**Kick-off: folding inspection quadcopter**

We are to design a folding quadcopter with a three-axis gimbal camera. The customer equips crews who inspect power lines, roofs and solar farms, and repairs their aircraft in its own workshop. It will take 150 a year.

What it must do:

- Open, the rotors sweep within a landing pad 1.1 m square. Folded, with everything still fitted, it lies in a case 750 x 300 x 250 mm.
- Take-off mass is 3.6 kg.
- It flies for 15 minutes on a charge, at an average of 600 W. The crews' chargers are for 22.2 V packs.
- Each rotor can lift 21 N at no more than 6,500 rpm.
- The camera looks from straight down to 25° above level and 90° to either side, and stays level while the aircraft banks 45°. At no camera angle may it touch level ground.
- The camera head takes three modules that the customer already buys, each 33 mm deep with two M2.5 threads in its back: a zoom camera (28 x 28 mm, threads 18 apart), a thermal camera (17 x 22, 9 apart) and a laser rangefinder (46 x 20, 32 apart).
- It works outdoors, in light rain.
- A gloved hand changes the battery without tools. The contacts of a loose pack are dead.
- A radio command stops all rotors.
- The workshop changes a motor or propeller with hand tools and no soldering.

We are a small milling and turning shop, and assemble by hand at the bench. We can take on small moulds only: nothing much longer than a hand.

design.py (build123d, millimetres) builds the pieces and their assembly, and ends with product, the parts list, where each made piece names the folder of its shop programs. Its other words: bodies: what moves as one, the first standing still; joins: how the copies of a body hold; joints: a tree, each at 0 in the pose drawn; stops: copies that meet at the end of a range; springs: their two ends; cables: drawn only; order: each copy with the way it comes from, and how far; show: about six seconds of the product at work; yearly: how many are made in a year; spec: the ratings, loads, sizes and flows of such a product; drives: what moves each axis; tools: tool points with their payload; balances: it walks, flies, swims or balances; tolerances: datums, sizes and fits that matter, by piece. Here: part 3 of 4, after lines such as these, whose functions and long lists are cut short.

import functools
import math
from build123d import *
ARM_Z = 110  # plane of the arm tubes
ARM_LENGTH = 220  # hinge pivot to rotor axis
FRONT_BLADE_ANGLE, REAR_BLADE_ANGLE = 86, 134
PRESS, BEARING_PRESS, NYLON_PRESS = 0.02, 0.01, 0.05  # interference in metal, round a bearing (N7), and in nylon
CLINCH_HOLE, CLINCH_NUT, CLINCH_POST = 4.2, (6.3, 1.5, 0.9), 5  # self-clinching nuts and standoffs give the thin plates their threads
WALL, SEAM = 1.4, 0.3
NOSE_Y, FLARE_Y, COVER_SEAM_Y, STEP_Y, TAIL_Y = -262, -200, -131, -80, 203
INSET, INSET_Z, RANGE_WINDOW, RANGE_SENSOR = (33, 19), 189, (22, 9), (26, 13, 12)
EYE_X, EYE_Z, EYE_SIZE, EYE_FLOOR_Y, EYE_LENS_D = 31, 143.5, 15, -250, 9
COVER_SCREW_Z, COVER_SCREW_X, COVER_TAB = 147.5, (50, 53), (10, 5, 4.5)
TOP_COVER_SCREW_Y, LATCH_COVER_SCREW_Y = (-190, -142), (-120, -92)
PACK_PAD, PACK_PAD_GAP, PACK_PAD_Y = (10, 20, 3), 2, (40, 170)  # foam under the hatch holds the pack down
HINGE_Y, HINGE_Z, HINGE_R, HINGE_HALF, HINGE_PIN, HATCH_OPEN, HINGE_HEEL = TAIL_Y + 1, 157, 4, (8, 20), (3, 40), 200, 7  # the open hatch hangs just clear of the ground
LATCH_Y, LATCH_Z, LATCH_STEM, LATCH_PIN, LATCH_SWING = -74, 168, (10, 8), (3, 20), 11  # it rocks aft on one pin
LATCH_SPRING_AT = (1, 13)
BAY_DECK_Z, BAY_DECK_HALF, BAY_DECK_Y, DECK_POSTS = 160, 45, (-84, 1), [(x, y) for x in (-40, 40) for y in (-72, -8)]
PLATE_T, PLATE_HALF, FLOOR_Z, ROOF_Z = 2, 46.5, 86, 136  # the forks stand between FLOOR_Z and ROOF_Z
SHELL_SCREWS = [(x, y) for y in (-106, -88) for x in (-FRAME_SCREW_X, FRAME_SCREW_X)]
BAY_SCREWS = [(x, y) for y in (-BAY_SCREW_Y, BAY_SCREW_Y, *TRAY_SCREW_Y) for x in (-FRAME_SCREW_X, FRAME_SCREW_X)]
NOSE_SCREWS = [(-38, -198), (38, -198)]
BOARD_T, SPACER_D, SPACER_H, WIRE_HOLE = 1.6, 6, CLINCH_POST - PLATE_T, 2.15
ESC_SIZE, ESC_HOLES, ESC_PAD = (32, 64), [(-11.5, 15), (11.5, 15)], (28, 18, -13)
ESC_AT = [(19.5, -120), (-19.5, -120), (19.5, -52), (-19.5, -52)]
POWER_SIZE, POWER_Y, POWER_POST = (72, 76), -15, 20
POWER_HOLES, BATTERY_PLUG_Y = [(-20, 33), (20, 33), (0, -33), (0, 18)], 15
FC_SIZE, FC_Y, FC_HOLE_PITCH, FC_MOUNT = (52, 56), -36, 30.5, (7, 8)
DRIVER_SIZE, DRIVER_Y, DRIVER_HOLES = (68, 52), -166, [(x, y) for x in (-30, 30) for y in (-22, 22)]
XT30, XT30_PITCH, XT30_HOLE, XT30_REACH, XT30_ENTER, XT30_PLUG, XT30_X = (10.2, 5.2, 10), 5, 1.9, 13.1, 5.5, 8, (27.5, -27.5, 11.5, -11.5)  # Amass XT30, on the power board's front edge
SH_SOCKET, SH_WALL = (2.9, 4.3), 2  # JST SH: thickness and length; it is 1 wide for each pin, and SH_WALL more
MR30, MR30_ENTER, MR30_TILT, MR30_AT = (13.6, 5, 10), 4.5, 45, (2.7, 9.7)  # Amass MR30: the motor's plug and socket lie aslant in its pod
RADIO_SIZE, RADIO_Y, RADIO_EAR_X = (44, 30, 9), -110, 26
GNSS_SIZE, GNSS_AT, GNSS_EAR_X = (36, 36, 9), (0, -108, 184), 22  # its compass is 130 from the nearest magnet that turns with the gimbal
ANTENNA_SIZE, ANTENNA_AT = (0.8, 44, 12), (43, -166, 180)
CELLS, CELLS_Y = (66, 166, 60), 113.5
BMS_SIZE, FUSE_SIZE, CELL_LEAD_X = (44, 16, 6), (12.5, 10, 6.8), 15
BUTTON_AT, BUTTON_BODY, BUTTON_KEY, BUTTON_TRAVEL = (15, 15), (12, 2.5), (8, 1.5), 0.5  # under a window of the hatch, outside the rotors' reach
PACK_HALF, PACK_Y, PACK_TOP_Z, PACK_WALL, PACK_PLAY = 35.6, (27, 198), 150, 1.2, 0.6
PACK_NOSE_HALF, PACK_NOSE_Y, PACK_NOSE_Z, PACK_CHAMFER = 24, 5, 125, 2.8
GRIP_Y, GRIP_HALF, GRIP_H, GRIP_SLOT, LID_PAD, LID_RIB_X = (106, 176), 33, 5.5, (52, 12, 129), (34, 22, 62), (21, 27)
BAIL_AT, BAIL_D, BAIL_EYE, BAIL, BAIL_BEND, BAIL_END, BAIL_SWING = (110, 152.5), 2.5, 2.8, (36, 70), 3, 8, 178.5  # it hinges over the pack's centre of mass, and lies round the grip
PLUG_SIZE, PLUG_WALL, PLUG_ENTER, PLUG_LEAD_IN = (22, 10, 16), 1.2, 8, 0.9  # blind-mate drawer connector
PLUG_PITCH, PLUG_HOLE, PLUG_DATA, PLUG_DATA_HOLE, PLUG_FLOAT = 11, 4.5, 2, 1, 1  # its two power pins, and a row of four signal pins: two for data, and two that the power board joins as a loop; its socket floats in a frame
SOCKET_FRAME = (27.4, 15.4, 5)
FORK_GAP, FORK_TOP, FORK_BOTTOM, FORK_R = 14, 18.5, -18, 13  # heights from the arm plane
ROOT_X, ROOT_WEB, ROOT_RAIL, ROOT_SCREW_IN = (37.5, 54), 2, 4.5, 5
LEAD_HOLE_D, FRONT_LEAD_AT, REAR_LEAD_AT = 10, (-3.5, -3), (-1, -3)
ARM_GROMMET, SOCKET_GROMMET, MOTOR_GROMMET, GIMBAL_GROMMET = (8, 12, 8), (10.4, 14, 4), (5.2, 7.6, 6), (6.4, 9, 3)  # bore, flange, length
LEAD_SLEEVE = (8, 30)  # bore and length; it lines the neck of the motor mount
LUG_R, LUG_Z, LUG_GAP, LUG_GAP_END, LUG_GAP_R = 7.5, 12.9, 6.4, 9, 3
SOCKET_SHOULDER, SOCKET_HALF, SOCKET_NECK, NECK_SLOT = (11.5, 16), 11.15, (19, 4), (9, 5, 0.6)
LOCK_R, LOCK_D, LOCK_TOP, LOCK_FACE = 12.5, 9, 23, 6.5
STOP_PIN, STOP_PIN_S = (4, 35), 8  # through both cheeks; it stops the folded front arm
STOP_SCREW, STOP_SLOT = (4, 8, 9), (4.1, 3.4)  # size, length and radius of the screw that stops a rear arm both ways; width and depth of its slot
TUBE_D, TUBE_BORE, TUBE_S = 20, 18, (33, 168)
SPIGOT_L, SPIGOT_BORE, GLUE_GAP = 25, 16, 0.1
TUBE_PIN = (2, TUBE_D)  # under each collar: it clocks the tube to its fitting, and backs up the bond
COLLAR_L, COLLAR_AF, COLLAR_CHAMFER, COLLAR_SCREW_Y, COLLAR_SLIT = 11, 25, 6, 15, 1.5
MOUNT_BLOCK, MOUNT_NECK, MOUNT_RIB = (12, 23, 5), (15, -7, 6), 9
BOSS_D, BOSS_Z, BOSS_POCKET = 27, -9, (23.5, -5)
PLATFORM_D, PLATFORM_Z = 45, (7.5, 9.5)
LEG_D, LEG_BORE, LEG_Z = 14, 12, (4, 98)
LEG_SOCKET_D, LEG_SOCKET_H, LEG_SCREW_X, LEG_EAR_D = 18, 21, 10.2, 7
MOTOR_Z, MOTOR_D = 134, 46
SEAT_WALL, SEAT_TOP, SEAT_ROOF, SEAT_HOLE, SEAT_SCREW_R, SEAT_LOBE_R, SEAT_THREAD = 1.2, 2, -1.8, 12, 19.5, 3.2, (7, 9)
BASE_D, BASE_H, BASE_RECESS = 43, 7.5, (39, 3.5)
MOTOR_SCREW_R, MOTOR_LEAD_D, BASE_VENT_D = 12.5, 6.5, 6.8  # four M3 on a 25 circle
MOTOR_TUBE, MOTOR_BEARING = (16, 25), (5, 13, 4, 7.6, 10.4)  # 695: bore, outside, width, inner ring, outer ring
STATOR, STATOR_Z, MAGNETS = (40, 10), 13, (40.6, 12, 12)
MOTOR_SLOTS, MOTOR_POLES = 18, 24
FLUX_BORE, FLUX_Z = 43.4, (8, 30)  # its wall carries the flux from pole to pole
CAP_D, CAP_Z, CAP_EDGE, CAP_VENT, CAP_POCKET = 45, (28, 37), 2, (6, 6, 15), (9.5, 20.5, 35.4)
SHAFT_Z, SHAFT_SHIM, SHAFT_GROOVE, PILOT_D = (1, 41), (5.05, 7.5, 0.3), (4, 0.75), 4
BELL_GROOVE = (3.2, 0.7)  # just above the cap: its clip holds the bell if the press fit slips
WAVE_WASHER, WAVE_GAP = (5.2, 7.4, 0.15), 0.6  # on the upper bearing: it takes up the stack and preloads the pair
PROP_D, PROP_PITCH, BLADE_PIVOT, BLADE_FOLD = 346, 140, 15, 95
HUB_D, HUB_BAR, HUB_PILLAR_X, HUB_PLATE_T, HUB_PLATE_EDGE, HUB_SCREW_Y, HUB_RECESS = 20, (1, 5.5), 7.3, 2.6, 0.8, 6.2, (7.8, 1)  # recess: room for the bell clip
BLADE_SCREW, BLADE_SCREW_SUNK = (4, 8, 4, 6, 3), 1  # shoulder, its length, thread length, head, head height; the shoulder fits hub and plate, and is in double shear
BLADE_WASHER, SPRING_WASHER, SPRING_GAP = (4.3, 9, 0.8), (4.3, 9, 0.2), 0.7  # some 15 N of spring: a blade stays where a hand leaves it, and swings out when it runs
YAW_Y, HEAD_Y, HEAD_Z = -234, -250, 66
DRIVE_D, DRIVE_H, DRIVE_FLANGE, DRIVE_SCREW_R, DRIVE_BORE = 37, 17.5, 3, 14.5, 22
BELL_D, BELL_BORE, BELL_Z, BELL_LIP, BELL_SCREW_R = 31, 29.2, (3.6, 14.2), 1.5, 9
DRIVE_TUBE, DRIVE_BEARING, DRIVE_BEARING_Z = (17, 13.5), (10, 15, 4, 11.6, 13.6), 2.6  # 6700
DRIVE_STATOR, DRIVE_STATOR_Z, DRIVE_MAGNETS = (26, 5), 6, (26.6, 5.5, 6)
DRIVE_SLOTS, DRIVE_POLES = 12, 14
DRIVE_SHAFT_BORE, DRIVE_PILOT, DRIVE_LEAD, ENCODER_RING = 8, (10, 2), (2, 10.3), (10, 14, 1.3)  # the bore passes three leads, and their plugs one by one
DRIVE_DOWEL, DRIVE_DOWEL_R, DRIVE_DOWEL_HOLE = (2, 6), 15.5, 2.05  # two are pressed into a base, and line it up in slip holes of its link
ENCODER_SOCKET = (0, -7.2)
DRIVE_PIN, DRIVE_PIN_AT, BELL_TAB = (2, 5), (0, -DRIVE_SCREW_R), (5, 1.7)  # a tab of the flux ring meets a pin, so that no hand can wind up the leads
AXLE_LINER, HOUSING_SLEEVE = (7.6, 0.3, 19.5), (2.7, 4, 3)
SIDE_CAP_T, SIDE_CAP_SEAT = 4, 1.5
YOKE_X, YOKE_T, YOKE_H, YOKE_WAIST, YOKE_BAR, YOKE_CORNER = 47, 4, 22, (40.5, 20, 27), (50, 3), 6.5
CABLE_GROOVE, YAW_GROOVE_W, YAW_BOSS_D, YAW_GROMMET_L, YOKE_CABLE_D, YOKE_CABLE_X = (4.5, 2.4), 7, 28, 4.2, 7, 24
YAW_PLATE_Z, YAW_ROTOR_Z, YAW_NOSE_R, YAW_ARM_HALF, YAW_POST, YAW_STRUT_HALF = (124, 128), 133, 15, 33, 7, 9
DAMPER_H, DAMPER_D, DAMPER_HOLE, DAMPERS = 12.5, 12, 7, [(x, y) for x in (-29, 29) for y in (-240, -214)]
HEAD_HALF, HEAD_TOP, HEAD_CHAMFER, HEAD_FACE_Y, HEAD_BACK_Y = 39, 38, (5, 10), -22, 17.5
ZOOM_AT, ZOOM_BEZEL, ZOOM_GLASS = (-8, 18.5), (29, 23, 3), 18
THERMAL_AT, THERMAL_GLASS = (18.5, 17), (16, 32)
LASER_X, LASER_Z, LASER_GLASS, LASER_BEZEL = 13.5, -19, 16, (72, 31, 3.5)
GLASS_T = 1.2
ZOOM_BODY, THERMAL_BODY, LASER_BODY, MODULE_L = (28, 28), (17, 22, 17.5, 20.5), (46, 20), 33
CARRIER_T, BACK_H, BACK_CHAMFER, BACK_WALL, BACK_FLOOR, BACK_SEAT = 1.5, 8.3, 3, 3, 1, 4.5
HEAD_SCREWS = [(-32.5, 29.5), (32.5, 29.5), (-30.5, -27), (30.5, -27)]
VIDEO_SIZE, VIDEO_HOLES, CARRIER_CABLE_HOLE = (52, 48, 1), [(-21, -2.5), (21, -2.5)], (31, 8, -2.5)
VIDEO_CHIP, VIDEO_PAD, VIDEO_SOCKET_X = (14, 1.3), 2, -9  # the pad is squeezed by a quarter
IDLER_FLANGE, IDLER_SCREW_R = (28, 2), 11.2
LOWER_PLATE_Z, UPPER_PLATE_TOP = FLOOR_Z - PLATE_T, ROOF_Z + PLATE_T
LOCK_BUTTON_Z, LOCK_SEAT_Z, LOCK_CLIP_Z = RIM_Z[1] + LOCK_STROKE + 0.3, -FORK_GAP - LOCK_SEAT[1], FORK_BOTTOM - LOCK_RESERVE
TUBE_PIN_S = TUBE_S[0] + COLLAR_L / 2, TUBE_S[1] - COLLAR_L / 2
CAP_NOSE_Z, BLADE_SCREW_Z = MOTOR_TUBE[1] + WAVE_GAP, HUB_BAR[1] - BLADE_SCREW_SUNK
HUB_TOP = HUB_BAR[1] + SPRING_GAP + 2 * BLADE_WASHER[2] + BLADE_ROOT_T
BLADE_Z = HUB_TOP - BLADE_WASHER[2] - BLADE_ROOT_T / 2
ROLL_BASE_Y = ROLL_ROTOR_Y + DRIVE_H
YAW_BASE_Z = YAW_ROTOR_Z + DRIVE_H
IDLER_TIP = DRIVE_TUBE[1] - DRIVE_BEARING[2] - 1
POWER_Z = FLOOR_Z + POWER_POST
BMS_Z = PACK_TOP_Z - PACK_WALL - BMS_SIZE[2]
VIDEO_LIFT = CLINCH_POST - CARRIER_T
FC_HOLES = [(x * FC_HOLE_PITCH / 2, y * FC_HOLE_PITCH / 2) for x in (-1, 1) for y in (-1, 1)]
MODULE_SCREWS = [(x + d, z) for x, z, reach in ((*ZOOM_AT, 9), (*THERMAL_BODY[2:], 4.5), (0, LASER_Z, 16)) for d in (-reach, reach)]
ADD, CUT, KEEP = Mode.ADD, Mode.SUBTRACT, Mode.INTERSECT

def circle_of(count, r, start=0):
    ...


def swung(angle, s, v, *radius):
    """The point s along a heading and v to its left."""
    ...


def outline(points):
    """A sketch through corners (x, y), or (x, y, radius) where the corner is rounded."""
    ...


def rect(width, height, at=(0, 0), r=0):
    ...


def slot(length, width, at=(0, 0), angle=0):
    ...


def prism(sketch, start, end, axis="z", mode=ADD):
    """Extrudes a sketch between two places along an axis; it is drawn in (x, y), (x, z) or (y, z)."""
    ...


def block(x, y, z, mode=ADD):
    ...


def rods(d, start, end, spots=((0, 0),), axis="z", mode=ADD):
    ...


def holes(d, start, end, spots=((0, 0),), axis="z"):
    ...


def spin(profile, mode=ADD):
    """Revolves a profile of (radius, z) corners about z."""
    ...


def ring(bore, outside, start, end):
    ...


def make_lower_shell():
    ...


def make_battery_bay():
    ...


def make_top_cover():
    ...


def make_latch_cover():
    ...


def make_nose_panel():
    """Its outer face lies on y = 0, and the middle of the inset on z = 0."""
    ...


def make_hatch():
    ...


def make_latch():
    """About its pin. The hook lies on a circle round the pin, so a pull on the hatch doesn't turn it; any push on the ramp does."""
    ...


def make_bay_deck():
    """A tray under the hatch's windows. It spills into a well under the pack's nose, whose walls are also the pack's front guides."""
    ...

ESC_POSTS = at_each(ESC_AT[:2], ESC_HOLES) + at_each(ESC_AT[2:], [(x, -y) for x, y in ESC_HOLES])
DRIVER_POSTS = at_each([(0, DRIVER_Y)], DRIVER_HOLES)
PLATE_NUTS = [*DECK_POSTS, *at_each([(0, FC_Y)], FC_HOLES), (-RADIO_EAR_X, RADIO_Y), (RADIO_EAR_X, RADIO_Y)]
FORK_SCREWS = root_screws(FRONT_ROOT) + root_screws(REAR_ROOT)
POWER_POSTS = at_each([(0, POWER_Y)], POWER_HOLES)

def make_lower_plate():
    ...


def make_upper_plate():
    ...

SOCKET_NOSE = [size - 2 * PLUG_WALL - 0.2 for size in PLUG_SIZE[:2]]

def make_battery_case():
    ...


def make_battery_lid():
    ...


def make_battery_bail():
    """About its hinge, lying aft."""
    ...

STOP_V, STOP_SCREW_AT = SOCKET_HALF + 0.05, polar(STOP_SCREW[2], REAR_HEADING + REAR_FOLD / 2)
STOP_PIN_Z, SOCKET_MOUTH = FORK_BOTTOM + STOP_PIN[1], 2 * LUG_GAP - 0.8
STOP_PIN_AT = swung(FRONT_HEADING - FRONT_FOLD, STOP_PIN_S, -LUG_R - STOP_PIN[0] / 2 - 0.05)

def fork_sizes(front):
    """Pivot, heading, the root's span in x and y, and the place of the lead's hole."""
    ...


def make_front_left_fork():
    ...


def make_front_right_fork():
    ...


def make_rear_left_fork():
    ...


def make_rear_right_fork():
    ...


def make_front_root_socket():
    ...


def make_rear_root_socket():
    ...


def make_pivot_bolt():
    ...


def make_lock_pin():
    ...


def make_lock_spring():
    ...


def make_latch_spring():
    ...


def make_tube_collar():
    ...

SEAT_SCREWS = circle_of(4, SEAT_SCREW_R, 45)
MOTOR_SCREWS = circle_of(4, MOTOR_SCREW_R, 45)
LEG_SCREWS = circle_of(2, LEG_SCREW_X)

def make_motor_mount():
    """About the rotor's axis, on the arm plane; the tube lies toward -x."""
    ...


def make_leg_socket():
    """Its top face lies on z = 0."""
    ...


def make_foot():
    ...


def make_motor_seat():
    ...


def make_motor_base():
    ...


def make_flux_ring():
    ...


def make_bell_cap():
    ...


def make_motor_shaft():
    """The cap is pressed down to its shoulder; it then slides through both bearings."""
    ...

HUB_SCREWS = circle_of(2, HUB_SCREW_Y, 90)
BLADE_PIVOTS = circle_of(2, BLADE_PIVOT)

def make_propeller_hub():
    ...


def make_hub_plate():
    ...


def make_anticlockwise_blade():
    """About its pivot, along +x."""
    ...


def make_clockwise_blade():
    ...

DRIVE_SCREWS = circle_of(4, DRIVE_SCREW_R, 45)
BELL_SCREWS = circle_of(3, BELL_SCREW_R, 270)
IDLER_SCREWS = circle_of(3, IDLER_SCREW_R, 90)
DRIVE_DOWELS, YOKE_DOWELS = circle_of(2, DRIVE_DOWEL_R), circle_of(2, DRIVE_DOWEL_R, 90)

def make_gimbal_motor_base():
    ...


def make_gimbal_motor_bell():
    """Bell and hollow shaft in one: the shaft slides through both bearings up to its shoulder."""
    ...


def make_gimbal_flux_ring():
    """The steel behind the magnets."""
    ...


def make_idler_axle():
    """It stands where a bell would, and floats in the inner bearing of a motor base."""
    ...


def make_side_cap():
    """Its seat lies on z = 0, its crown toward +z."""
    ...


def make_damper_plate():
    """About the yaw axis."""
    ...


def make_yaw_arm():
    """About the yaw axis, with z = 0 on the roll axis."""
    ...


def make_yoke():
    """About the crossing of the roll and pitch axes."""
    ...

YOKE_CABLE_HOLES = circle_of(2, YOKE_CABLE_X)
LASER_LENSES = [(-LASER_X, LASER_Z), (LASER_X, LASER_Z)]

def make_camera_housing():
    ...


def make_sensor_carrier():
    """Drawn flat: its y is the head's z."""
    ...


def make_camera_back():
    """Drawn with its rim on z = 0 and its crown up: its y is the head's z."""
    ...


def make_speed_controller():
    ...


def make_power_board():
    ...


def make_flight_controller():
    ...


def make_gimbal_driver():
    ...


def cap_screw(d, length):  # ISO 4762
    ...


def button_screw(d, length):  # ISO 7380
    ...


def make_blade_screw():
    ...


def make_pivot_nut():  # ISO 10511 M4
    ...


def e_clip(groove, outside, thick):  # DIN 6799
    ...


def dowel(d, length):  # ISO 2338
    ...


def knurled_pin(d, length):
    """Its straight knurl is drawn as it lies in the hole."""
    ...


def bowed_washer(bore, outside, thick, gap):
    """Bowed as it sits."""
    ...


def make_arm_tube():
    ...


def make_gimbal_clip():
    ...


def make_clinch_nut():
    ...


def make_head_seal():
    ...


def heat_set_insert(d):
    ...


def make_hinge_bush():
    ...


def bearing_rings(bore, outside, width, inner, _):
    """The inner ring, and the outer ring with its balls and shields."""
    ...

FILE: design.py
def stator(outside, stack, teeth, bore, coil_end, back):
    """A wound stack, from z = 0 up."""
    r, root, pitch, coil_slope = outside / 2, bore / 2 + back, 360 // teeth, 2.76 / teeth
    with BuildPart() as part:
        add(ring(bore, 2 * root, 0, stack))
        add(ring(0.93 * outside, outside, 0, stack))
        for angle in range(0, 360, pitch):
            prism(outline([swung(angle, s, v * s * coil_slope) for s, v in ((root - 0.3, -1), (0.91 * r, -1), (0.91 * r, 1), (root - 0.3, 1))]), -coil_end, stack + coil_end)
            prism(outline([swung(angle, s, v * 0.04 * outside) for s, v in ((0.8 * r, -1), (0.96 * r, -1), (0.96 * r, 1), (0.8 * r, 1))]), 0, stack)
            prism(outline([swung(angle + pitch / 2, s, v * 0.02 * outside) for s, v in ((0.92 * r, -1), (r + 1, -1), (r + 1, 1), (0.92 * r, 1))]), 0, stack, mode=CUT)
    return part.part


def magnet_ring(bore, outside, length, poles):
    """The magnets of a rotor, from z = 0 up."""
    with BuildPart() as part:
        add(ring(bore, outside, 0, length))
        holes(1.4, 0, length, circle_of(poles, bore / 2))
    return part.part


def sh_socket(pins, at, z, way):
    """A JST SH socket on a board's face at z: upright if way is its height's sign, lying if 0."""
    thick, long = SH_SOCKET
    prism(rect(pins + SH_WALL, thick if way else long, at), z, z + (way * long or -thick))


def make_encoder_board():
    """It lies on the outer face of a gimbal motor base, with its sensor over the ring magnet."""
    with BuildPart() as part:
        add(ring(DRIVE_SHAFT_BORE + 0.4, DRIVE_BORE - 0.6, -1, 0))
        block((4.5, 7.5), (-1.5, 1.5), (-1.8, -1))
        sh_socket(6, ENCODER_SOCKET, -1, 0)
        holes(DRIVE_LEAD[0], -1, 0, [(0, DRIVE_LEAD[1])])
    return part.part


def make_gimbal_damper():
    neck, ball, bead = DAMPER_HOLE / 2, DAMPER_D / 2, DAMPER_HOLE / 2 + 1
    half = [(2, -PLATE_T - 2), (neck - 0.3, -PLATE_T - 2), (bead, -PLATE_T), (neck, -PLATE_T), (neck, 0), (bead + 0.5, 0), (bead + 0.5, 1.5), (neck + 0.4, 2.2), (ball, 4.5, 2)]
    with BuildPart() as part:
        spin([*half, *[(p[0], DAMPER_H - p[1], *p[2:]) for p in reversed(half)]])
    return part.part


def make_controller_mount():
    with BuildPart() as part:
        rods(FC_MOUNT[0], 0, FC_MOUNT[1])
        rods(3, -4, 0)
        holes(3, FC_MOUNT[1] - 5, FC_MOUNT[1])
    return part.part


def slab(width, length, height, r=0):
    with BuildPart() as part:
        prism(rect(width, length, r=r), 0, height)
    return part.part


def make_battery_plug():
    width, depth, high = PLUG_SIZE
    mouth = width - 2 * PLUG_WALL, depth - 2 * PLUG_WALL
    with BuildPart() as part:
        add(slab(*PLUG_SIZE))
        prism(rect(*mouth), high - PLUG_ENTER - 0.5, high, mode=CUT)
        chamfer(part.faces().sort_by(Axis.Z)[-1].inner_wires()[0].edges(), PLUG_LEAD_IN)
    return part.part


def make_battery_socket():
    """Its frame stands on z = 0."""
    tip = POWER_Z + BOARD_T + PLUG_SIZE[2] - PLUG_ENTER - PACK_NOSE_Z - PACK_WALL
    with BuildPart() as part:
        prism(rect(*SOCKET_NOSE), tip, SOCKET_FRAME[2] + 1)
        chamfer(part.edges().group_by(Axis.Z)[0], PLUG_LEAD_IN)
        prism(rect(*[size + 4 * PLUG_FLOAT for size in SOCKET_NOSE]), 1.2, SOCKET_FRAME[2] - 1.4)
    return part.part


def make_socket_frame():
    """The socket's flange slides in it, 1 mm each way, so the plug carries none of the pack's weight."""
    with BuildPart() as part:
        add(slab(*SOCKET_FRAME))
        prism(rect(*[size + 2 * PLUG_FLOAT for size in SOCKET_NOSE]), 0, SOCKET_FRAME[2], mode=CUT)
        prism(rect(*[size + 6 * PLUG_FLOAT for size in SOCKET_NOSE]), 1.2, SOCKET_FRAME[2] - 1.2, mode=CUT)
    return part.part


def make_button_body():
    (size, high), (key, _) = BUTTON_BODY, BUTTON_KEY
    with BuildPart() as part:
        add(slab(size, size, high, 1.5))
        holes(key + 0.1, 1, high)
    return part.part


def make_button_key():
    key, proud = BUTTON_KEY
    with BuildPart() as part:
        spin([(0, 1 + BUTTON_TRAVEL), (key / 2, 1 + BUTTON_TRAVEL), (key / 2, BUTTON_BODY[1] + proud, 0.6), (0, BUTTON_BODY[1] + proud)])
    return part.part


def keyed(width, thick):
    """The section of an MR30, with one pointed end."""
    return outline([(-width / 2, -thick / 2), (width / 2 - 1.2, -thick / 2), (width / 2, 0), (width / 2 - 1.2, thick / 2), (-width / 2, thick / 2)])


def make_motor_socket():
    """Its mouth lies on z = 0, and the plug comes from +z."""
    with BuildPart() as part:
        prism(keyed(*MR30[:2]), -MR30[2], 0)
        prism(keyed(MR30[0] - 1.6, MR30[1] - 1.6), -MR30_ENTER - 0.5, 0, mode=CUT)
    return part.part


def make_motor_plug():
    with BuildPart() as part:
        prism(keyed(*MR30[:2]), 0, MR30[2])
        prism(keyed(MR30[0] - 1.6 + PRESS, MR30[1] - 1.6 + PRESS), -MR30_ENTER, 0)
    return part.part


def make_power_socket():
    """Its mouth lies on z = 0, and the plug comes from +z."""
    with BuildPart() as part:
        prism(rect(*XT30[:2]), -XT30[2], 0)
        prism(rect(XT30[0] - 1.6, XT30[1] - 1.6, r=1), -XT30_ENTER - 0.5, 0, mode=CUT)
    return part.part


def make_power_plug():
    with BuildPart() as part:
        add(slab(*XT30[:2], XT30_PLUG, 1))
        prism(rect(XT30[0] - 1.6 + PRESS, XT30[1] - 1.6 + PRESS, r=1), -XT30_ENTER, 0)
    return part.part


def grommet(hole, bore, flange, length):
    """Its flange bears on z = 0, and its sleeve runs toward +z."""
    r = (hole + NYLON_PRESS) / 2
    with BuildPart() as part:
        spin([(bore / 2, -0.6), (flange / 2, -0.6), (flange / 2, 0), (r, 0), (r, length - 0.3), (r - 0.2, length), (bore / 2, length)])
    return part.part


def make_radio():
    with BuildPart() as part:
        add(slab(*RADIO_SIZE, 2))
        prism(slot(2 * RADIO_EAR_X + 8, 8), 0, BOARD_T)
        holes(3.2, 0, BOARD_T, circle_of(2, RADIO_EAR_X))
    return part.part


def make_satellite_receiver():
    with BuildPart() as part:
        add(slab(2 * GNSS_EAR_X + 7, GNSS_SIZE[1], BOARD_T, 3))
        add(slab(25, 25, GNSS_SIZE[2], 2))  # ceramic patch
        holes(2.7, 0, BOARD_T, circle_of(2, GNSS_EAR_X))
    return part.part


def make_vision_sensor():
    with BuildPart() as part:
        add(slab(EYE_SIZE, EYE_SIZE, 2.5, 1.5))
        spin([(0, 2.5), (EYE_LENS_D / 2, 2.5), (EYE_LENS_D / 2, 6.5), (EYE_LENS_D / 2 - 1, 6.5), (1.5, 7.3, 3), (0, 7.3)])
    return part.part


def make_range_sensor():
    with BuildPart() as part:
        add(slab(*RANGE_SENSOR))
        holes(6, 0, 1.5, circle_of(2, 5.5))
    return part.part


def head_module(width, height, at, lenses, lens_d, screws):
    """A sensor of the head, in the head's own place, with two tapped holes in its back."""
    front = HEAD_BACK_Y - MODULE_L
    with BuildPart() as part:
        prism(rect(width, height, at, 2), front, HEAD_BACK_Y, "y")
        rods(lens_d, front - 2.7, front, lenses, "y")
        holes(lens_d - 4, front - 2.7, front - 1, lenses, "y")
        holes(2.5, HEAD_BACK_Y - 5.5, HEAD_BACK_Y, screws, "y")
    return part.part


def make_video_board():
    with BuildPart() as part:
        add(slab(*VIDEO_SIZE, 5))
        add(slab(VIDEO_CHIP[0], VIDEO_CHIP[0], VIDEO_SIZE[2] + VIDEO_CHIP[1]))
        sh_socket(8, (-VIDEO_SOCKET_X, CARRIER_CABLE_HOLE[2]), 0, -1)
        holes(2.7, 0, VIDEO_SIZE[2], VIDEO_HOLES)
    return part.part


def make_zoom_window():
    r = ZOOM_GLASS / 2
    with BuildPart() as part:
        spin([(0, 0), (r, 0), (r, GLASS_T), (r / 2, GLASS_T + 1.6, 12), (0, GLASS_T + 1.6)])
    return part.part


# ================================================================ Places
def facing(at, way, across=None):
    return Plane(at, across, way).location if across else Plane(at, z_dir=way).location


def spot(place, *at):
    return [round(v, 3) for v in (place * Pos(*at)).position]


def way(place, *direction):
    return [round(v, 5) for v in (place * Pos(*direction)).position - place.position]


def screws_at(place, spots, z, under=False):
    """Screws whose heads bear on the level z of a place, from above or from under it."""
    return [place * Pos(x, y, z) * (FLIP if under else HERE) for x, y in spots]


HERE, FLIP = Location(), Rot(180, 0, 0)
UP, DOWN, FORE, AFT, LEFT, RIGHT = (0, 0, 1), (0, 0, -1), (0, -1, 0), (0, 1, 0), (1, 0, 0), (-1, 0, 0)
ARMS = [("front left", 1, True), ("front right", -1, True), ("rear left", 1, False), ("rear right", -1, False)]
TURNING = [-1, 1, 1, -1]  # 1: anticlockwise from above
BLADE_LAG = [(-3, 8), (3, -8), (0, 0), (0, 0)]


def mirrored(side, angle):
    return angle if side > 0 else 180 - angle


ARM = [Pos(side * fork_sizes(front)[0][0], fork_sizes(front)[0][1], ARM_Z) * Rot(0, 0, mirrored(side, fork_sizes(front)[1])) for _, side, front in ARMS]
TIP = [arm * Pos(ARM_LENGTH, 0, 0) for arm in ARM]
MOTOR = [tip * Pos(0, 0, MOTOR_Z - ARM_Z) for tip in TIP]
ROTOR = [Pos(motor.position) * Rot(0, 0, mirrored(side, FRONT_BLADE_ANGLE if front else REAR_BLADE_ANGLE)) for motor, (_, side, front) in zip(MOTOR, ARMS)]
HUB = [rotor * Pos(0, 0, CAP_Z[1]) for rotor in ROTOR]
BLADE = [[hub * Rot(0, 0, turn) * Pos(BLADE_PIVOT, 0, BLADE_Z) * Rot(0, 0, lag) for turn, lag in zip((0, 180), lags)] for hub, lags in zip(HUB, BLADE_LAG)]
COLLAR = [arm * Pos(s, 0, 0) * Rot(0, 0, mirrored(side, 0)) for arm, (_, side, _) in zip(ARM, ARMS) for s in TUBE_PIN_S]
LOCK = [arm * Pos(-LOCK_R, 0, 0) for arm in ARM]
MOTOR_PLUG = [tip * facing((MR30_AT[0], 0, MR30_AT[1]), (math.cos(math.radians(MR30_TILT)), 0, math.sin(math.radians(MR30_TILT))), AFT) for tip in TIP]
MOTOR_BEARINGS = [motor * Pos(0, 0, z) for motor in MOTOR for z in (BASE_RECESS[1], MOTOR_TUBE[1] - MOTOR_BEARING[2])]
ESC = [Pos(x, y, FLOOR_Z + SPACER_H) * Rot(0, 0, 0 if front else 180) for (x, y), (_, _, front) in zip(ESC_AT, ARMS)]
POWER = Pos(0, POWER_Y, POWER_Z)
FC = Pos(0, FC_Y, UPPER_PLATE_TOP + FC_MOUNT[1])
DRIVER = Pos(0, DRIVER_Y, UPPER_PLATE_TOP + SPACER_H)
RADIO = Pos(0, RADIO_Y, UPPER_PLATE_TOP)
PANEL = Pos(0, NOSE_Y, INSET_Z)
LATCH = Pos(0, LATCH_Y, LATCH_Z)
COVER_SCREWS = [facing((side * COVER_SCREW_X[1], y, COVER_SCREW_Z), (side, 0, 0)) for y in TOP_COVER_SCREW_Y + LATCH_COVER_SCREW_Y for side in (1, -1)]
HEAD = Pos(0, HEAD_Y, HEAD_Z)
YAW_ARM = Pos(0, YAW_Y, HEAD_Z)
YAW_DRIVE = facing((0, YAW_Y, YAW_BASE_Z), DOWN, RIGHT)
ROLL_DRIVE = facing((0, ROLL_BASE_Y, HEAD_Z), FORE, LEFT)
PITCH_DRIVE = facing((YOKE_X, HEAD_Y, HEAD_Z), RIGHT, FORE)
IDLER = facing((-YOKE_X, HEAD_Y, HEAD_Z), LEFT, AFT)

DRIVE_BASE = [YAW_DRIVE, ROLL_DRIVE, PITCH_DRIVE * Rot(0, 0, 90)]
IDLER_BASE = IDLER * Rot(0, 0, 90)
DRIVE_ROTOR = [YAW_DRIVE, ROLL_DRIVE * Rot(0, 0, -30), PITCH_DRIVE * Rot(0, 0, 120)]
INNER_SEAT = Pos(0, 0, DRIVE_TUBE[1] - DRIVE_BEARING[2])
DRIVE_BEARINGS = [*[base * seat for base in DRIVE_BASE for seat in (Pos(0, 0, DRIVE_BEARING_Z), INNER_SEAT)], IDLER * INNER_SEAT]
SIDE_CAP = [place * Pos(0, 0, -YOKE_T) * FLIP for place in (ROLL_DRIVE, PITCH_DRIVE, IDLER)]
CARRIER = HEAD * facing((0, HEAD_BACK_Y + CARRIER_T, 0), FORE, LEFT)
BACK = HEAD * facing((0, HEAD_BACK_Y + CARRIER_T, 0), AFT, RIGHT)
VIDEO = BACK * Pos(0, 0, VIDEO_LIFT)
PLUG = Pos(0, BATTERY_PLUG_Y, POWER_Z + BOARD_T)
SOCKET = Pos(0, BATTERY_PLUG_Y, PACK_NOSE_Z + PACK_WALL)
BUTTON = Pos(*BUTTON_AT, PACK_TOP_Z)
PACK_PADS = [Pos(0, y, PACK_TOP_Z + PACK_PAD_GAP + z) * Rot(0, 0, turn) * FLIP for y, z, turn in zip(PACK_PAD_Y, (0, GRIP_H), (0, 90))]
OUTLET = [POWER * facing((x, -POWER_SIZE[1] / 2, BOARD_T + XT30[1] / 2), FORE, LEFT) for x in XT30_X]
FORK_LEAD = [Pos(arm.position) * facing((side * (fork_sizes(front)[2][1] - ROOT_WEB), *fork_sizes(front)[4]), (side, 0, 0)) for arm, (_, side, front) in zip(ARM, ARMS)]


def on_face(x, y, z):
    return HEAD * facing((x, HEAD_FACE_Y + y + GLASS_T, z), FORE, LEFT)


if __name__ == "__main__":
    front_socket, rear_socket, tube_pin, motor_socket, motor_plug = make_front_root_socket(), make_rear_root_socket(), dowel(*TUBE_PIN), make_motor_socket(), make_motor_plug()
    pivot_bolt, pivot_nut, lock_pin, lock_spring, bush = make_pivot_bolt(), make_pivot_nut(), make_lock_pin(), make_lock_spring(), make_hinge_bush()
    collar, mount, leg_socket, foot, seat = make_tube_collar(), make_motor_mount(), make_leg_socket(), make_foot(), make_motor_seat()
    arm_tube, leg_tube = make_arm_tube(), ring(LEG_BORE, LEG_D, *LEG_Z)
    base, flux_ring, bell_cap, shaft = make_motor_base(), make_flux_ring(), make_bell_cap(), make_motor_shaft()
    lift_stator, lift_magnets = stator(*STATOR, MOTOR_SLOTS, MOTOR_TUBE[0], 3.5, 3.4), magnet_ring(MAGNETS[0], FLUX_BORE - GLUE_GAP, MAGNETS[2], MOTOR_POLES)
    motor_inner, motor_outer = bearing_rings(*MOTOR_BEARING)
    hub, hub_plate, blade_screw, blade_washer = make_propeller_hub(), make_hub_plate(), make_blade_screw(), ring(*BLADE_WASHER[:2], 0, BLADE_WASHER[2])
    anticlockwise, clockwise = make_anticlockwise_blade(), make_clockwise_blade()
    drive_base, drive_bell, drive_ring, side_cap, encoder = make_gimbal_motor_base(), make_gimbal_motor_bell(), make_gimbal_flux_ring(), make_side_cap(), make_encoder_board()
    drive_stator, drive_magnets = stator(*DRIVE_STATOR, DRIVE_SLOTS, DRIVE_TUBE[0], 1.6, 1.2), magnet_ring(DRIVE_MAGNETS[0], BELL_BORE - GLUE_GAP, DRIVE_MAGNETS[2], DRIVE_POLES)
    drive_inner, drive_outer = bearing_rings(*DRIVE_BEARING)
    drive_clip, drive_dowel, encoder_ring = make_gimbal_clip(), dowel(*DRIVE_DOWEL), ring(*ENCODER_RING[:2], AXLE_LINER[1], AXLE_LINER[1] + ENCODER_RING[2])
    spring_washer, wave_washer = bowed_washer(*SPRING_WASHER, SPRING_GAP), bowed_washer(*WAVE_WASHER, WAVE_GAP)
    esc, esc_pad, board_post, video_post, plate_nut = make_speed_controller(), slab(*ESC_PAD[:2], SPACER_H), ring(3, CLINCH_HOLE, 0, CLINCH_POST), ring(2.5, CLINCH_HOLE, 0, CLINCH_POST), make_clinch_nut()
    arm_grommet, liner, head_seal = grommet(LEAD_HOLE_D, *ARM_GROMMET), ring(AXLE_LINER[0], DRIVE_SHAFT_BORE - GLUE_GAP, *AXLE_LINER[1:]), make_head_seal()
    post, controller_mount, damper, eye, antenna = ring(3, SPACER_D, 0, POWER_POST), make_controller_mount(), make_gimbal_damper(), make_vision_sensor(), slab(*ANTENNA_SIZE[1:], ANTENNA_SIZE[0])
    large_insert, small_insert, cover_screw, hub_screw = heat_set_insert(3), heat_set_insert(2.5), button_screw(2.5, 8), button_screw(3, 18)
    lock_clip, shaft_clip, stop_pin, laser_window = e_clip(3.2, 7, 0.6), e_clip(4, 9, 0.7), dowel(*STOP_PIN), slab(LASER_GLASS, LASER_GLASS, GLASS_T, LASER_GLASS / 2)

    assembly = Compound(children=[
        Pos(0, 0, LOWER_PLATE_Z) * make_lower_plate(),  # Lower plate-1
        Pos(0, 0, ROOF_Z) * make_upper_plate(),  # Upper plate-1
        *[p * board_post for p in screws_at(HERE, ESC_POSTS, LOWER_PLATE_Z) + screws_at(HERE, DRIVER_POSTS, ROOF_Z)],  # Board post
        *[p * plate_nut for p in screws_at(HERE, PLATE_NUTS, ROOF_Z, True)],  # Plate nut
        HERE * make_lower_shell(),  # Lower shell-1
        HERE * make_battery_bay(),  # Battery bay-1
        HERE * make_top_cover(),  # Top cover-1
        HERE * make_latch_cover(),  # Latch cover-1
        HERE * make_bay_deck(),  # Bay deck-1
        PANEL * make_nose_panel(),  # Nose panel-1
        PANEL * facing((0, GLASS_T - 0.6, 0), FORE, LEFT) * slab(*RANGE_WINDOW, GLASS_T, 1),  # Range window-1
        PANEL * facing((0, WALL, 0), AFT, LEFT) * make_range_sensor(),  # Range sensor-1
        *[facing((side * EYE_X, EYE_FLOOR_Y, EYE_Z), FORE, LEFT) * eye for side in (1, -1)],  # Vision sensor
        *[p * large_insert for p in screws_at(HERE, SHELL_SCREWS + BAY_SCREWS, LOWER_PLATE_Z) + screws_at(HERE, NOSE_SCREWS, ROOF_Z)],  # Shell insert
        *[p * cap_screw(3, 6) for p in screws_at(HERE, SHELL_SCREWS + BAY_SCREWS, FLOOR_Z) + screws_at(HERE, NOSE_SCREWS, UPPER_PLATE_TOP)],  # Shell screw with thread lock
        *[p * Pos(0, 0, COVER_SCREW_X[0] - COVER_SCREW_X[1]) * small_insert for p in COVER_SCREWS],  # Cover insert
        *[p * cover_screw for p in COVER_SCREWS],  # Cover screw with thread lock
        *[p * cap_screw(3, 6) for p in screws_at(HERE, DECK_POSTS, UPPER_PLATE_TOP + PLATE_T)],  # Deck screw with thread lock
        HERE * make_hatch(),  # Hatch-1
        facing((-HINGE_PIN[1] / 2, HINGE_Y, HINGE_Z), LEFT) * knurled_pin(*HINGE_PIN),  # Hatch pin-1
        LATCH * make_latch(),  # Latch-1
        LATCH * facing((-LATCH_PIN[1] / 2, 0, 0), LEFT) * dowel(*LATCH_PIN),  # Latch pin-1
        LATCH * facing((0, *LATCH_SPRING_AT), AFT) * make_latch_spring(),  # Latch spring-1
        *[p * slab(*PACK_PAD) for p in PACK_PADS],  # Pack pad

        HERE * make_battery_case(),  # Battery case-1
        HERE * make_battery_lid(),  # Battery lid-1
        Pos(0, CELLS_Y, FLOOR_Z + PACK_WALL) * slab(*CELLS, 3),  # Battery cells-1
        Pos(0, BATTERY_PLUG_Y, PACK_TOP_Z - PACK_WALL) * FLIP * slab(*BMS_SIZE),  # Battery management board-1
        Pos(-CELL_LEAD_X, BATTERY_PLUG_Y, BMS_Z) * FLIP * slab(*FUSE_SIZE),  # Battery fuse-1
        SOCKET * make_battery_socket(),  # Battery socket-1
        SOCKET * make_socket_frame(),  # Battery socket frame-1
        BUTTON * make_button_body(),  # Power button body-1
        BUTTON * make_button_key(),  # Power button key-1
        Pos(0, *BAIL_AT) * make_battery_bail(),  # Battery bail-1
        PLUG * make_battery_plug(),  # Battery plug-1

        *[p * esc for p in ESC],  # Speed controller
        *[p * Pos(0, ESC_PAD[2], -SPACER_H) * esc_pad for p in ESC],  # Controller thermal pad
        *[p * cap_screw(3, 6) for board_, spots in [*[(e, ESC_HOLES) for e in ESC], (DRIVER, DRIVER_HOLES)] for p in screws_at(board_, spots, BOARD_T)],  # Board screw with thread lock
        POWER * make_power_board(),  # Power board-1
        *[p * make_power_socket() for p in OUTLET],  # Power socket
        *[p * make_power_plug() for p in OUTLET],  # Power plug
        *[p * post for p in screws_at(POWER, POWER_HOLES, -POWER_POST)],  # Standoff
        *[p * cap_screw(3, 8) for p in screws_at(HERE, POWER_POSTS, LOWER_PLATE_Z, True) + screws_at(POWER, POWER_HOLES, BOARD_T)],  # Standoff screw with thread lock
        FC * make_flight_controller(),  # Flight controller-1
        *[p * controller_mount for p in screws_at(FC, FC_HOLES, -FC_MOUNT[1])],  # Controller mount
        *[p * cap_screw(3, 6) for p in screws_at(FC, FC_HOLES, BOARD_T)],  # Controller screw with thread lock
        DRIVER * make_gimbal_driver(),  # Gimbal driver-1
        RADIO * make_radio(),  # Radio-1
        *[p * cap_screw(3, 6) for p in screws_at(RADIO, circle_of(2, RADIO_EAR_X), BOARD_T)],  # Radio screw with thread lock
        *[facing((side * ANTENNA_AT[0], *ANTENNA_AT[1:]), (-side, 0, 0), AFT) * antenna for side in (1, -1)],  # Antenna
        Pos(GNSS_AT) * make_satellite_receiver(),  # Satellite receiver-1
        *[p * small_insert for p in screws_at(Pos(GNSS_AT), circle_of(2, GNSS_EAR_X), BOARD_T, True)],  # Receiver insert
        *[p * cap_screw(2.5, 6) for p in screws_at(Pos(GNSS_AT), circle_of(2, GNSS_EAR_X), 0, True)],  # Receiver screw with thread lock

        Pos(ARM[0].position) * make_front_left_fork(),  # Front left fork-1
        Pos(ARM[1].position) * make_front_right_fork(),  # Front right fork-1
        Pos(ARM[2].position) * make_rear_left_fork(),  # Rear left fork-1
        Pos(ARM[3].position) * make_rear_right_fork(),  # Rear right fork-1
        *[p * cap_screw(3, 6) for p in screws_at(HERE, FORK_SCREWS, LOWER_PLATE_Z, True) + screws_at(HERE, FORK_SCREWS, UPPER_PLATE_TOP)],  # Fork screw with thread lock
        *[Pos(ARM[k].position) * Pos(side * STOP_PIN_AT[0], STOP_PIN_AT[1], FORK_BOTTOM) * stop_pin for k, side in ((0, 1), (1, -1))],  # Stop pin
        *[Pos(ARM[k].position) * Pos(side * STOP_SCREW_AT[0], STOP_SCREW_AT[1], FORK_BOTTOM) * FLIP * button_screw(*STOP_SCREW[:2]) for k, side in ((2, 1), (3, -1))],  # Stop screw with thread lock
        *[p * arm_grommet for p in FORK_LEAD],  # Arm grommet
        *[p * facing((TUBE_S[1] + MOUNT_BLOCK[0] - 2, 0, 0), LEFT) * ring(LEAD_SLEEVE[0], LEAD_HOLE_D - GLUE_GAP, 0, LEAD_SLEEVE[1]) for p in ARM],  # Lead sleeve
        *[p * facing((SOCKET_SHOULDER[0] + 1, 0, 0), RIGHT) * grommet(SOCKET_MOUTH, *SOCKET_GROMMET) for p in ARM],  # Socket grommet
        *[p * pivot_bolt for p in ARM],  # Pivot bolt
        *[p * Pos(0, 0, FORK_BOTTOM) * FLIP * pivot_nut for p in ARM],  # Pivot nut
        *[p * lock_pin for p in LOCK],  # Lock pin
        *[p * Pos(0, 0, LOCK_SEAT_Z) * lock_spring for p in LOCK],  # Lock spring
        *[p * Pos(0, 0, LOCK_CLIP_Z - 0.6) * lock_clip for p in LOCK],  # Lock clip
        *[p * front_socket for p in ARM[:2]],  # Front root socket
        *[p * rear_socket for p in ARM[2:]],  # Rear root socket
        *[p * end * Pos(0, 0, LUG_Z) * bush for p in ARM for end in (HERE, FLIP)],  # Hinge bush
        *[p * arm_tube for p in ARM],  # Arm tube
        *[p * Pos(0, 0, -TUBE_PIN[1] / 2) * tube_pin for p in COLLAR],  # Tube pin
        *[p * collar for p in COLLAR],  # Tube collar
        *[p * Pos(0, COLLAR_SCREW_Y, COLLAR_AF / 2 - COLLAR_CHAMFER) * cap_screw(2.5, 12) for p in COLLAR],  # Collar screw with thread lock
        *[p * mount for p in TIP],  # Motor mount
        *[p * motor_socket for p in MOTOR_PLUG],  # Motor socket
        *[p * motor_plug for p in MOTOR_PLUG],  # Motor plug
        *[p * Pos(0, 0, BOSS_Z) * leg_socket for p in TIP],  # Leg socket
        *[p * cap_screw(2.5, 25) for tip in TIP for p in screws_at(tip, LEG_SCREWS, BOSS_Z - LEG_SOCKET_H, True)],  # Leg screw with thread lock
        *[p * Pos(0, 0, -ARM_Z) * leg_tube for p in TIP],  # Leg tube
        *[p * Pos(0, 0, -ARM_Z) * foot for p in TIP],  # Foot
        *[p * seat for p in MOTOR],  # Motor seat
        *[p * cap_screw(2.5, 8) for tip in TIP for p in screws_at(tip, SEAT_SCREWS, PLATFORM_Z[0], True)],  # Seat screw with thread lock
        *[p * base for p in MOTOR],  # Motor base
        *[p * cap_screw(3, 6) for motor in MOTOR for p in screws_at(motor, MOTOR_SCREWS, BASE_RECESS[1] - SEAT_TOP, True)],  # Motor screw with thread lock
        *[p * Pos(MOTOR_SCREW_R, 0, BASE_RECESS[1] - SEAT_TOP) * grommet(MOTOR_LEAD_D, *MOTOR_GROMMET) for p in MOTOR],  # Motor grommet
        *[p * Pos(0, 0, STATOR_Z) * lift_stator for p in MOTOR],  # Lift motor stator
        *[p * motor_outer for p in MOTOR_BEARINGS],  # Motor bearing outer ring
        *[p * motor_inner for p in MOTOR_BEARINGS],  # Motor bearing inner ring
        *[p * shaft for p in ROTOR],  # Motor shaft
        *[p * Pos(0, 0, MOTOR_TUBE[1]) * wave_washer for p in ROTOR],  # Bearing spring washer
        *[p * Pos(0, 0, BASE_RECESS[1]) * ring(*SHAFT_SHIM[:2], -SHAFT_SHIM[2], 0) for p in ROTOR],  # Shaft shim
        *[p * Pos(0, 0, BASE_RECESS[1] - SHAFT_SHIM[2] - 0.7) * shaft_clip for p in ROTOR],  # Shaft clip
        *[p * Pos(0, 0, CAP_Z[1] + BELL_GROOVE[1] - 0.6) * lock_clip for p in ROTOR],  # Bell clip
        *[p * bell_cap for p in ROTOR],  # Bell cap
        *[p * flux_ring for p in ROTOR],  # Flux ring
        *[p * Pos(0, 0, MAGNETS[1]) * lift_magnets for p in ROTOR],  # Lift motor rotor magnets
        *[p * hub for p in HUB],  # Propeller hub
        *[p * Pos(0, 0, HUB_TOP) * hub_plate for p in HUB],  # Hub plate
        *[p * hub_screw for top in HUB for p in screws_at(top, HUB_SCREWS, HUB_TOP + HUB_PLATE_T)],  # Hub screw with thread lock
        *[p * blade_screw for top in HUB for p in screws_at(top, BLADE_PIVOTS, BLADE_SCREW_Z)],  # Blade screw with thread lock
        *[p * spring_washer for top in HUB for p in screws_at(top, BLADE_PIVOTS, HUB_BAR[1])],  # Blade spring washer
        *[p * blade_washer for top in HUB for z in (HUB_BAR[1] + SPRING_GAP, HUB_TOP - BLADE_WASHER[2]) for p in screws_at(top, BLADE_PIVOTS, z)],  # Blade washer
        *[p * anticlockwise for pair, turning in zip(BLADE, TURNING) if turning > 0 for p in pair],  # Anticlockwise blade
        *[p * clockwise for pair, turning in zip(BLADE, TURNING) if turning < 0 for p in pair],  # Clockwise blade

        *[p * damper for p in screws_at(HERE, DAMPERS, UPPER_PLATE_TOP)],  # Gimbal damper
        Pos(0, YAW_Y, YAW_BASE_Z) * make_damper_plate(),  # Damper plate-1
        *[p * cap_screw(2.5, 5) for p in screws_at(YAW_DRIVE, DRIVE_SCREWS, -PLATE_T, True)],  # Yaw motor screw with thread lock
        *[p * drive_base for p in (*DRIVE_BASE, IDLER_BASE)],  # Gimbal motor base
        *[p * drive_dowel for seat_ in (*DRIVE_BASE[1:], IDLER_BASE) for p in screws_at(seat_, DRIVE_DOWELS, 0.5 - YOKE_T)],  # Gimbal dowel
        *[p * Pos(0, 0, DRIVE_STATOR_Z) * drive_stator for p in DRIVE_BASE],  # Gimbal motor stator
        *[p * Pos(*DRIVE_PIN_AT, 0) * dowel(*DRIVE_PIN) for p in DRIVE_BASE],  # Gimbal stop pin
        *[p * encoder for p in DRIVE_BASE],  # Encoder board
        *[p * drive_outer for p in DRIVE_BEARINGS],  # Gimbal bearing outer ring
        *[p * drive_inner for p in DRIVE_BEARINGS],  # Gimbal bearing inner ring
        *[p * liner for p in DRIVE_ROTOR[:2]],  # Axle liner
        IDLER * ring(AXLE_LINER[0], DRIVE_SHAFT_BORE - GLUE_GAP, IDLER_TIP, AXLE_LINER[2]),  # Idler liner-1
        *[p * drive_clip for p in DRIVE_ROTOR],  # Gimbal clip
        *[p * drive_bell for p in DRIVE_ROTOR],  # Gimbal motor bell
        *[p * drive_ring for p in DRIVE_ROTOR],  # Gimbal flux ring
        *[p * Pos(0, 0, DRIVE_MAGNETS[1]) * drive_magnets for p in DRIVE_ROTOR],  # Gimbal motor rotor magnets
        *[p * encoder_ring for p in DRIVE_ROTOR],  # Encoder magnet
        *[p * cap_screw(2.5, 6) for rotor in DRIVE_ROTOR for p in screws_at(rotor, BELL_SCREWS, DRIVE_H + 3)],  # Bell screw with thread lock
        YAW_ARM * make_yaw_arm(),  # Yaw arm-1
        HEAD * make_yoke(),  # Yoke-1
        *[HEAD * facing((x, YOKE_BAR[0], z), AFT) * grommet(YOKE_CABLE_D, *GIMBAL_GROMMET) for x, z in YOKE_CABLE_HOLES],  # Gimbal grommet
        Pos(0, YAW_Y, YAW_PLATE_Z[0] + CABLE_GROOVE[1]) * grommet(YOKE_CABLE_D, *GIMBAL_GROMMET[:2], YAW_GROMMET_L),  # Yaw grommet-1
        *[p * side_cap for p in SIDE_CAP],  # Side cap
        *[p * cap_screw(2.5, 8) for cap in SIDE_CAP for p in screws_at(cap, DRIVE_SCREWS, SIDE_CAP_SEAT)],  # Side cap screw with thread lock
        IDLER * make_idler_axle(),  # Idler axle-1
        *[p * cap_screw(2.5, 6) for p in screws_at(IDLER, IDLER_SCREWS, DRIVE_H - IDLER_FLANGE[1], True)],  # Idler screw with thread lock
        *[p * small_insert for p in screws_at(IDLER, IDLER_SCREWS, DRIVE_H, True) + screws_at(BACK, HEAD_SCREWS, -CARRIER_T)],  # Housing insert
        *[p * ring(*HOUSING_SLEEVE[:2], 0, HOUSING_SLEEVE[2]) for p in screws_at(DRIVE_ROTOR[2], BELL_SCREWS, DRIVE_H)],  # Housing sleeve
        *[p * head_seal for p in (CARRIER * Pos(0, 0, CARRIER_T), BACK)],  # Head seal
        HEAD * make_camera_housing(),  # Camera housing-1
        on_face(ZOOM_AT[0], -0.5, ZOOM_AT[1]) * make_zoom_window(),  # Zoom front lens-1
        on_face(THERMAL_AT[0], 0, THERMAL_AT[1]) * slab(*THERMAL_GLASS, GLASS_T, 1),  # Thermal window-1
        *[on_face(x, -1.5, z) * laser_window for x, z in LASER_LENSES],  # Laser window
        CARRIER * make_sensor_carrier(),  # Sensor carrier-1
        HEAD * head_module(*ZOOM_BODY, ZOOM_AT, [ZOOM_AT], 20, MODULE_SCREWS[:2]),  # Zoom camera-1
        HEAD * head_module(*THERMAL_BODY[:2], THERMAL_BODY[2:], [THERMAL_BODY[2:]], 13, MODULE_SCREWS[2:4]),  # Thermal camera-1
        HEAD * head_module(*LASER_BODY, (0, LASER_Z), LASER_LENSES, 15, MODULE_SCREWS[4:]),  # Laser rangefinder-1
        *[p * cap_screw(2.5, 6) for p in screws_at(CARRIER, MODULE_SCREWS, 0, True) + screws_at(VIDEO, VIDEO_HOLES, VIDEO_SIZE[2])],  # Module screw with thread lock
        *[p * video_post for p in screws_at(BACK, VIDEO_HOLES, -CARRIER_T)],  # Video post
        VIDEO * make_video_board(),  # Video board-1
        VIDEO * Pos(0, 0, VIDEO_SIZE[2] + VIDEO_CHIP[1]) * slab(VIDEO_CHIP[0], VIDEO_CHIP[0], VIDEO_PAD),  # Video thermal pad-1
        BACK * make_camera_back(),  # Camera back-1
        *[p * cap_screw(2.5, 10) for p in screws_at(BACK, HEAD_SCREWS, BACK_SEAT)],  # Camera back screw with thread lock
    ])


# ================================================================ Product
def locked(name):
    """The rotors shake every screw, so each has a patch of thread lock."""
    return f"{name} with thread lock" if name.endswith("screw") else name


def one(name, number=1):
    return f"{locked(name)}-{number}"


def run(name, first, last):
    return [one(name, n) for n in range(first, last + 1)]


def share(name, k, count=1):
    """The copies of a piece that belong to the k-th of several like units."""
    return run(name, k * count + 1, (k + 1) * count)


def made(name, material, finish):
    return {name: {"folder": name.lower().replace(" ", "_"), "material": material, "finish": finish}}


def bought(what, material, finish, grams, **more):
    return {"bought": what, "material": material, "finish": finish, "grams": grams, **more}


def thread(d, start, end, male=False):
    return {"male": male, "d": d, "pitch": {2.5: 0.45, 3: 0.5}[d], "from": list(start), "to": list(end)}


def module_threads(screws):
    return [thread(2.5, (x, HEAD_BACK_Y, z), (x, HEAD_BACK_Y - 5.5, z)) for x, z in screws]


def bearing_seats(bearing, low, high):
    _, outside, width, *_ = bearing
    return {"general": "ISO 2768-mK", "features": [{"at": [(outside - BEARING_PRESS) / 2, 0, z], "size": "JS7", "ra": 0.8} for z in (low + width / 2, high - width / 2)]}


def put(copies, direction=None, travel=40):
    return {"put": [copies] if isinstance(copies, str) else copies, **({"from": list(direction), "travel": travel} if direction else {})}


def group(name, *steps):
    return {"group": name, "steps": list(steps)}


AL, HARD_AL = "aluminium 6061-T6", "aluminium 7075-T6"
SHELL, BLACK, BRIGHT, STEEL, BLACK_STEEL = "#3b3d3c paint", "black anodised", "polished aluminium", "stainless steel", "blackened steel"

MADE = {
    ("PA12", SHELL): ["Lower shell", "Battery bay", "Top cover", "Latch cover", "Nose panel", "Hatch"],
    ("PA12", "#222422 paint"): ["Camera housing", "Bay deck", "Battery case", "Battery lid"],
    (HARD_AL, BLACK): ["Front left fork", "Front right fork", "Rear left fork", "Rear right fork", "Front root socket", "Rear root socket", "Bell cap", "Gimbal motor bell", "Lower plate", "Upper plate"],
    (AL, BLACK): ["Damper plate", "Sensor carrier", "Leg socket", "Motor base", "Propeller hub", "Hub plate",
                  "Gimbal motor base", "Idler axle", "Side cap", "Yaw arm", "Yoke", "Camera back"],
    (AL, "dark grey anodised"): ["Tube collar", "Motor mount"],
    (AL, BRIGHT): ["Motor seat", "Latch"],
    ("stainless steel 420", STEEL): ["Pivot bolt", "Lock pin", "Motor shaft"],
    ("mild steel S235", "nickel"): ["Flux ring", "Gimbal flux ring"],
    ("stainless steel 304", STEEL): ["Lock spring", "Latch spring"],
    ("stainless spring steel 301", STEEL): ["Battery bail"],
    ("PA6-GF30", "#464947 plastic"): ["Anticlockwise blade", "Clockwise blade"],
    ("TPU", "black rubber"): ["Foot"],
    ("FR4", "green"): ["Speed controller", "Power board", "Flight controller", "Gimbal driver"],
}
STANDARD = {
    "ISO4762 M3x6": ["Shell screw", "Deck screw", "Controller screw", "Radio screw", "Motor screw", "Fork screw", "Board screw"],
    "ISO4762 M3x8": ["Standoff screw"],
    "ISO4762 M2.5x5": ["Yaw motor screw"],
    "ISO4762 M2.5x6": ["Receiver screw", "Bell screw", "Idler screw", "Module screw"],
    "ISO4762 M2.5x8": ["Seat screw", "Side cap screw"],
    "ISO4762 M2.5x10": ["Camera back screw"],
    "ISO4762 M2.5x12": ["Collar screw"],
    "ISO4762 M2.5x25": ["Leg screw"],
    "ISO7380 M2.5x8": ["Cover screw"],
    "ISO7380 M3x18": ["Hub screw"],
    "ISO7380 M4x8": ["Stop screw"],
    "ISO10511 M4": ["Pivot nut"],
    "CLINCH M3": ["Plate nut"],
    "STANDOFF M3x5": ["Board post"],
    "STANDOFF M2.5x5": ["Video post"],
    "ISO2338 2x5": ["Gimbal stop pin"],
    "ISO2338 2x6": ["Gimbal dowel"],
    "ISO2338 2x20": ["Tube pin"],
    "ISO2338 3x20": ["Latch pin"],
    "DIN6799 3.2": ["Lock clip", "Bell clip"],
    "DIN6799 4": ["Shaft clip"],
    "INSERT M3x4": ["Shell insert"],
    "INSERT M2.5x4": ["Cover insert", "Receiver insert", "Housing insert"],
    "BEARING 695": ["Motor bearing outer ring", "Motor bearing inner ring"],
}
LIFT_MOTOR = f"frameless brushless outrunner motor 4010, {MOTOR_SLOTS} slots, {MOTOR_POLES} poles, 0.2 mm laminations, N42SH magnets, 370 KV, 22.2 V 20 A"
GIMBAL_MOTOR = f"frameless brushless gimbal motor 2605, {DRIVE_SLOTS} slots, {DRIVE_POLES} poles, 80 KV, 12 ohm, 12 V 1 A"
PACK_SOCKET = "blind-mate drawer connector, floating socket in its frame, keyed, 2 x 100 A and 4 signal contacts"
POWER_BUTTON = "sealed push button with charge lamps, self-adhesive, 12 x 12, momentary, 24 V 50 mA"
DARK_SCREWS = ["Cover screw", "Seat screw", "Leg screw", "Collar screw", "Side cap screw", "Camera back screw", "Stop screw"]
PIECES = {
    **{name: entry for (material, finish), names in MADE.items() for piece in names for name, entry in made(piece, material, finish).items()},
    **{locked(name): {"bought": what, **({"finish": BLACK_STEEL} if name in DARK_SCREWS else {})} for what, names in STANDARD.items() for name in names},
    "Arm tube": bought("roll-wrapped carbon tube 20 x 18, 135 long, cross-drilled 2 mm at both ends", "carbon fibre epoxy", "#161816 plastic", 12.5),
    "Leg tube": bought("roll-wrapped carbon tube 14 x 12, 94 long", "carbon fibre epoxy", "#161816 plastic", 6),
    "Hinge bush": bought("flanged plain bush 5 x 7 x 5, flange 11, plastic", "filled pa6 with solid lubricant", "dark grey plastic", 0.22),
    "Hatch pin": bought("knurled hinge pin 3 x 40", "stainless steel", STEEL, 2.2),
    "Stop pin": bought("hardened dowel pin 4 m6 x 35, ISO 8734", "hardened stainless steel", STEEL, 3.4),
    "Pack pad": bought("self-adhesive foam pad 20 x 10 x 3, microcellular, 100 kPa when squeezed by a third", "polyurethane foam", "black rubber", 0.15),
    "Housing sleeve": bought("knurled compression limiter for M2.5, 4 x 3", "brass", "brass", 0.17),
    "Head seal": bought("self-adhesive foam sealing tape 1.5 x 1, closed cell, 280 long", "EPDM foam", "black rubber", 0.08),
    "Axle liner": bought("polyimide sleeving 7.9 x 7.6, 19 long", "polyimide", "orange plastic", 0.1),
    "Idler liner": bought("polyimide sleeving 7.9 x 7.6, 11 long", "polyimide", "orange plastic", 0.06),
    "Lead sleeve": bought("nylon tube 10 x 8, 30 long", "nylon", "black plastic", 0.9),
    "Blade spring washer": bought("curved spring washer 4.3 x 9 x 0.2, free height 1.1", "stainless spring steel", STEEL, 0.08),
    "Bearing spring washer": bought("curved spring washer 5.2 x 7.4 x 0.15, free height 1.1", "stainless spring steel", STEEL, 0.03),
    "Blade washer": bought("ptfe washer M4, 4.3 x 9 x 0.8", "ptfe", "white plastic", 0.09),
    locked("Blade screw"): bought("precision shoulder screw 4 x 8, thread M3 x 4, head 6", "stainless steel", STEEL, 1.6, threads=[thread(3, (0, 0, 0), (0, 0, -BLADE_SCREW[2]), True)]),
    "Lift motor stator": bought(LIFT_MOTOR, "copper on silicon steel", "copper", 50),
    "Lift motor rotor magnets": bought(LIFT_MOTOR, "neodymium magnet", "nickel", 13),
    "Gimbal motor stator": bought(GIMBAL_MOTOR, "copper on silicon steel", "copper", 11.5),
    "Gimbal motor rotor magnets": bought(GIMBAL_MOTOR, "neodymium magnet", "nickel", 4.5),
    "Gimbal bearing outer ring": bought("ball bearing 6700ZZ, 10 x 15 x 4", "bearing steel", STEEL, 1.2),
    "Gimbal bearing inner ring": bought("ball bearing 6700ZZ, 10 x 15 x 4", "bearing steel", STEEL, 0.7),
    "Shaft shim": bought("shim ring 5 x 7.5 x 0.3", "brass", "brass", 0.06),
    "Gimbal clip": bought("snap ring for a 10 mm shaft, 9.5 x 11.5 x 0.7", "stainless spring steel", STEEL, 0.17, flexible=True),
    "Encoder magnet": bought("ring magnet 14 x 10 x 1.3, compression-bonded NdFeB, Br 0.75 T, epoxy coated, magnetised across", "neodymium magnet", "dark grey plastic", 0.6),
    "Encoder board": bought("absolute magnetic encoder board, off-axis, 14 bit, 3.3 V, with JST SH socket", "FR4", "green", 0.9),
    "Gimbal damper": bought("gimbal damper ball 12 x 20 for 7 mm holes, 40 Shore A", "silicone", "black rubber", 1.2),
    "Controller mount": bought("rubber anti-vibration mount 7 x 8, M3 stud and tapped hole", "silicone and steel", "black rubber", 0.9,
                               threads=[thread(3, (0, 0, 0), (0, 0, -4), True), thread(3, (0, 0, FC_MOUNT[1]), (0, 0, FC_MOUNT[1] - 5))]),
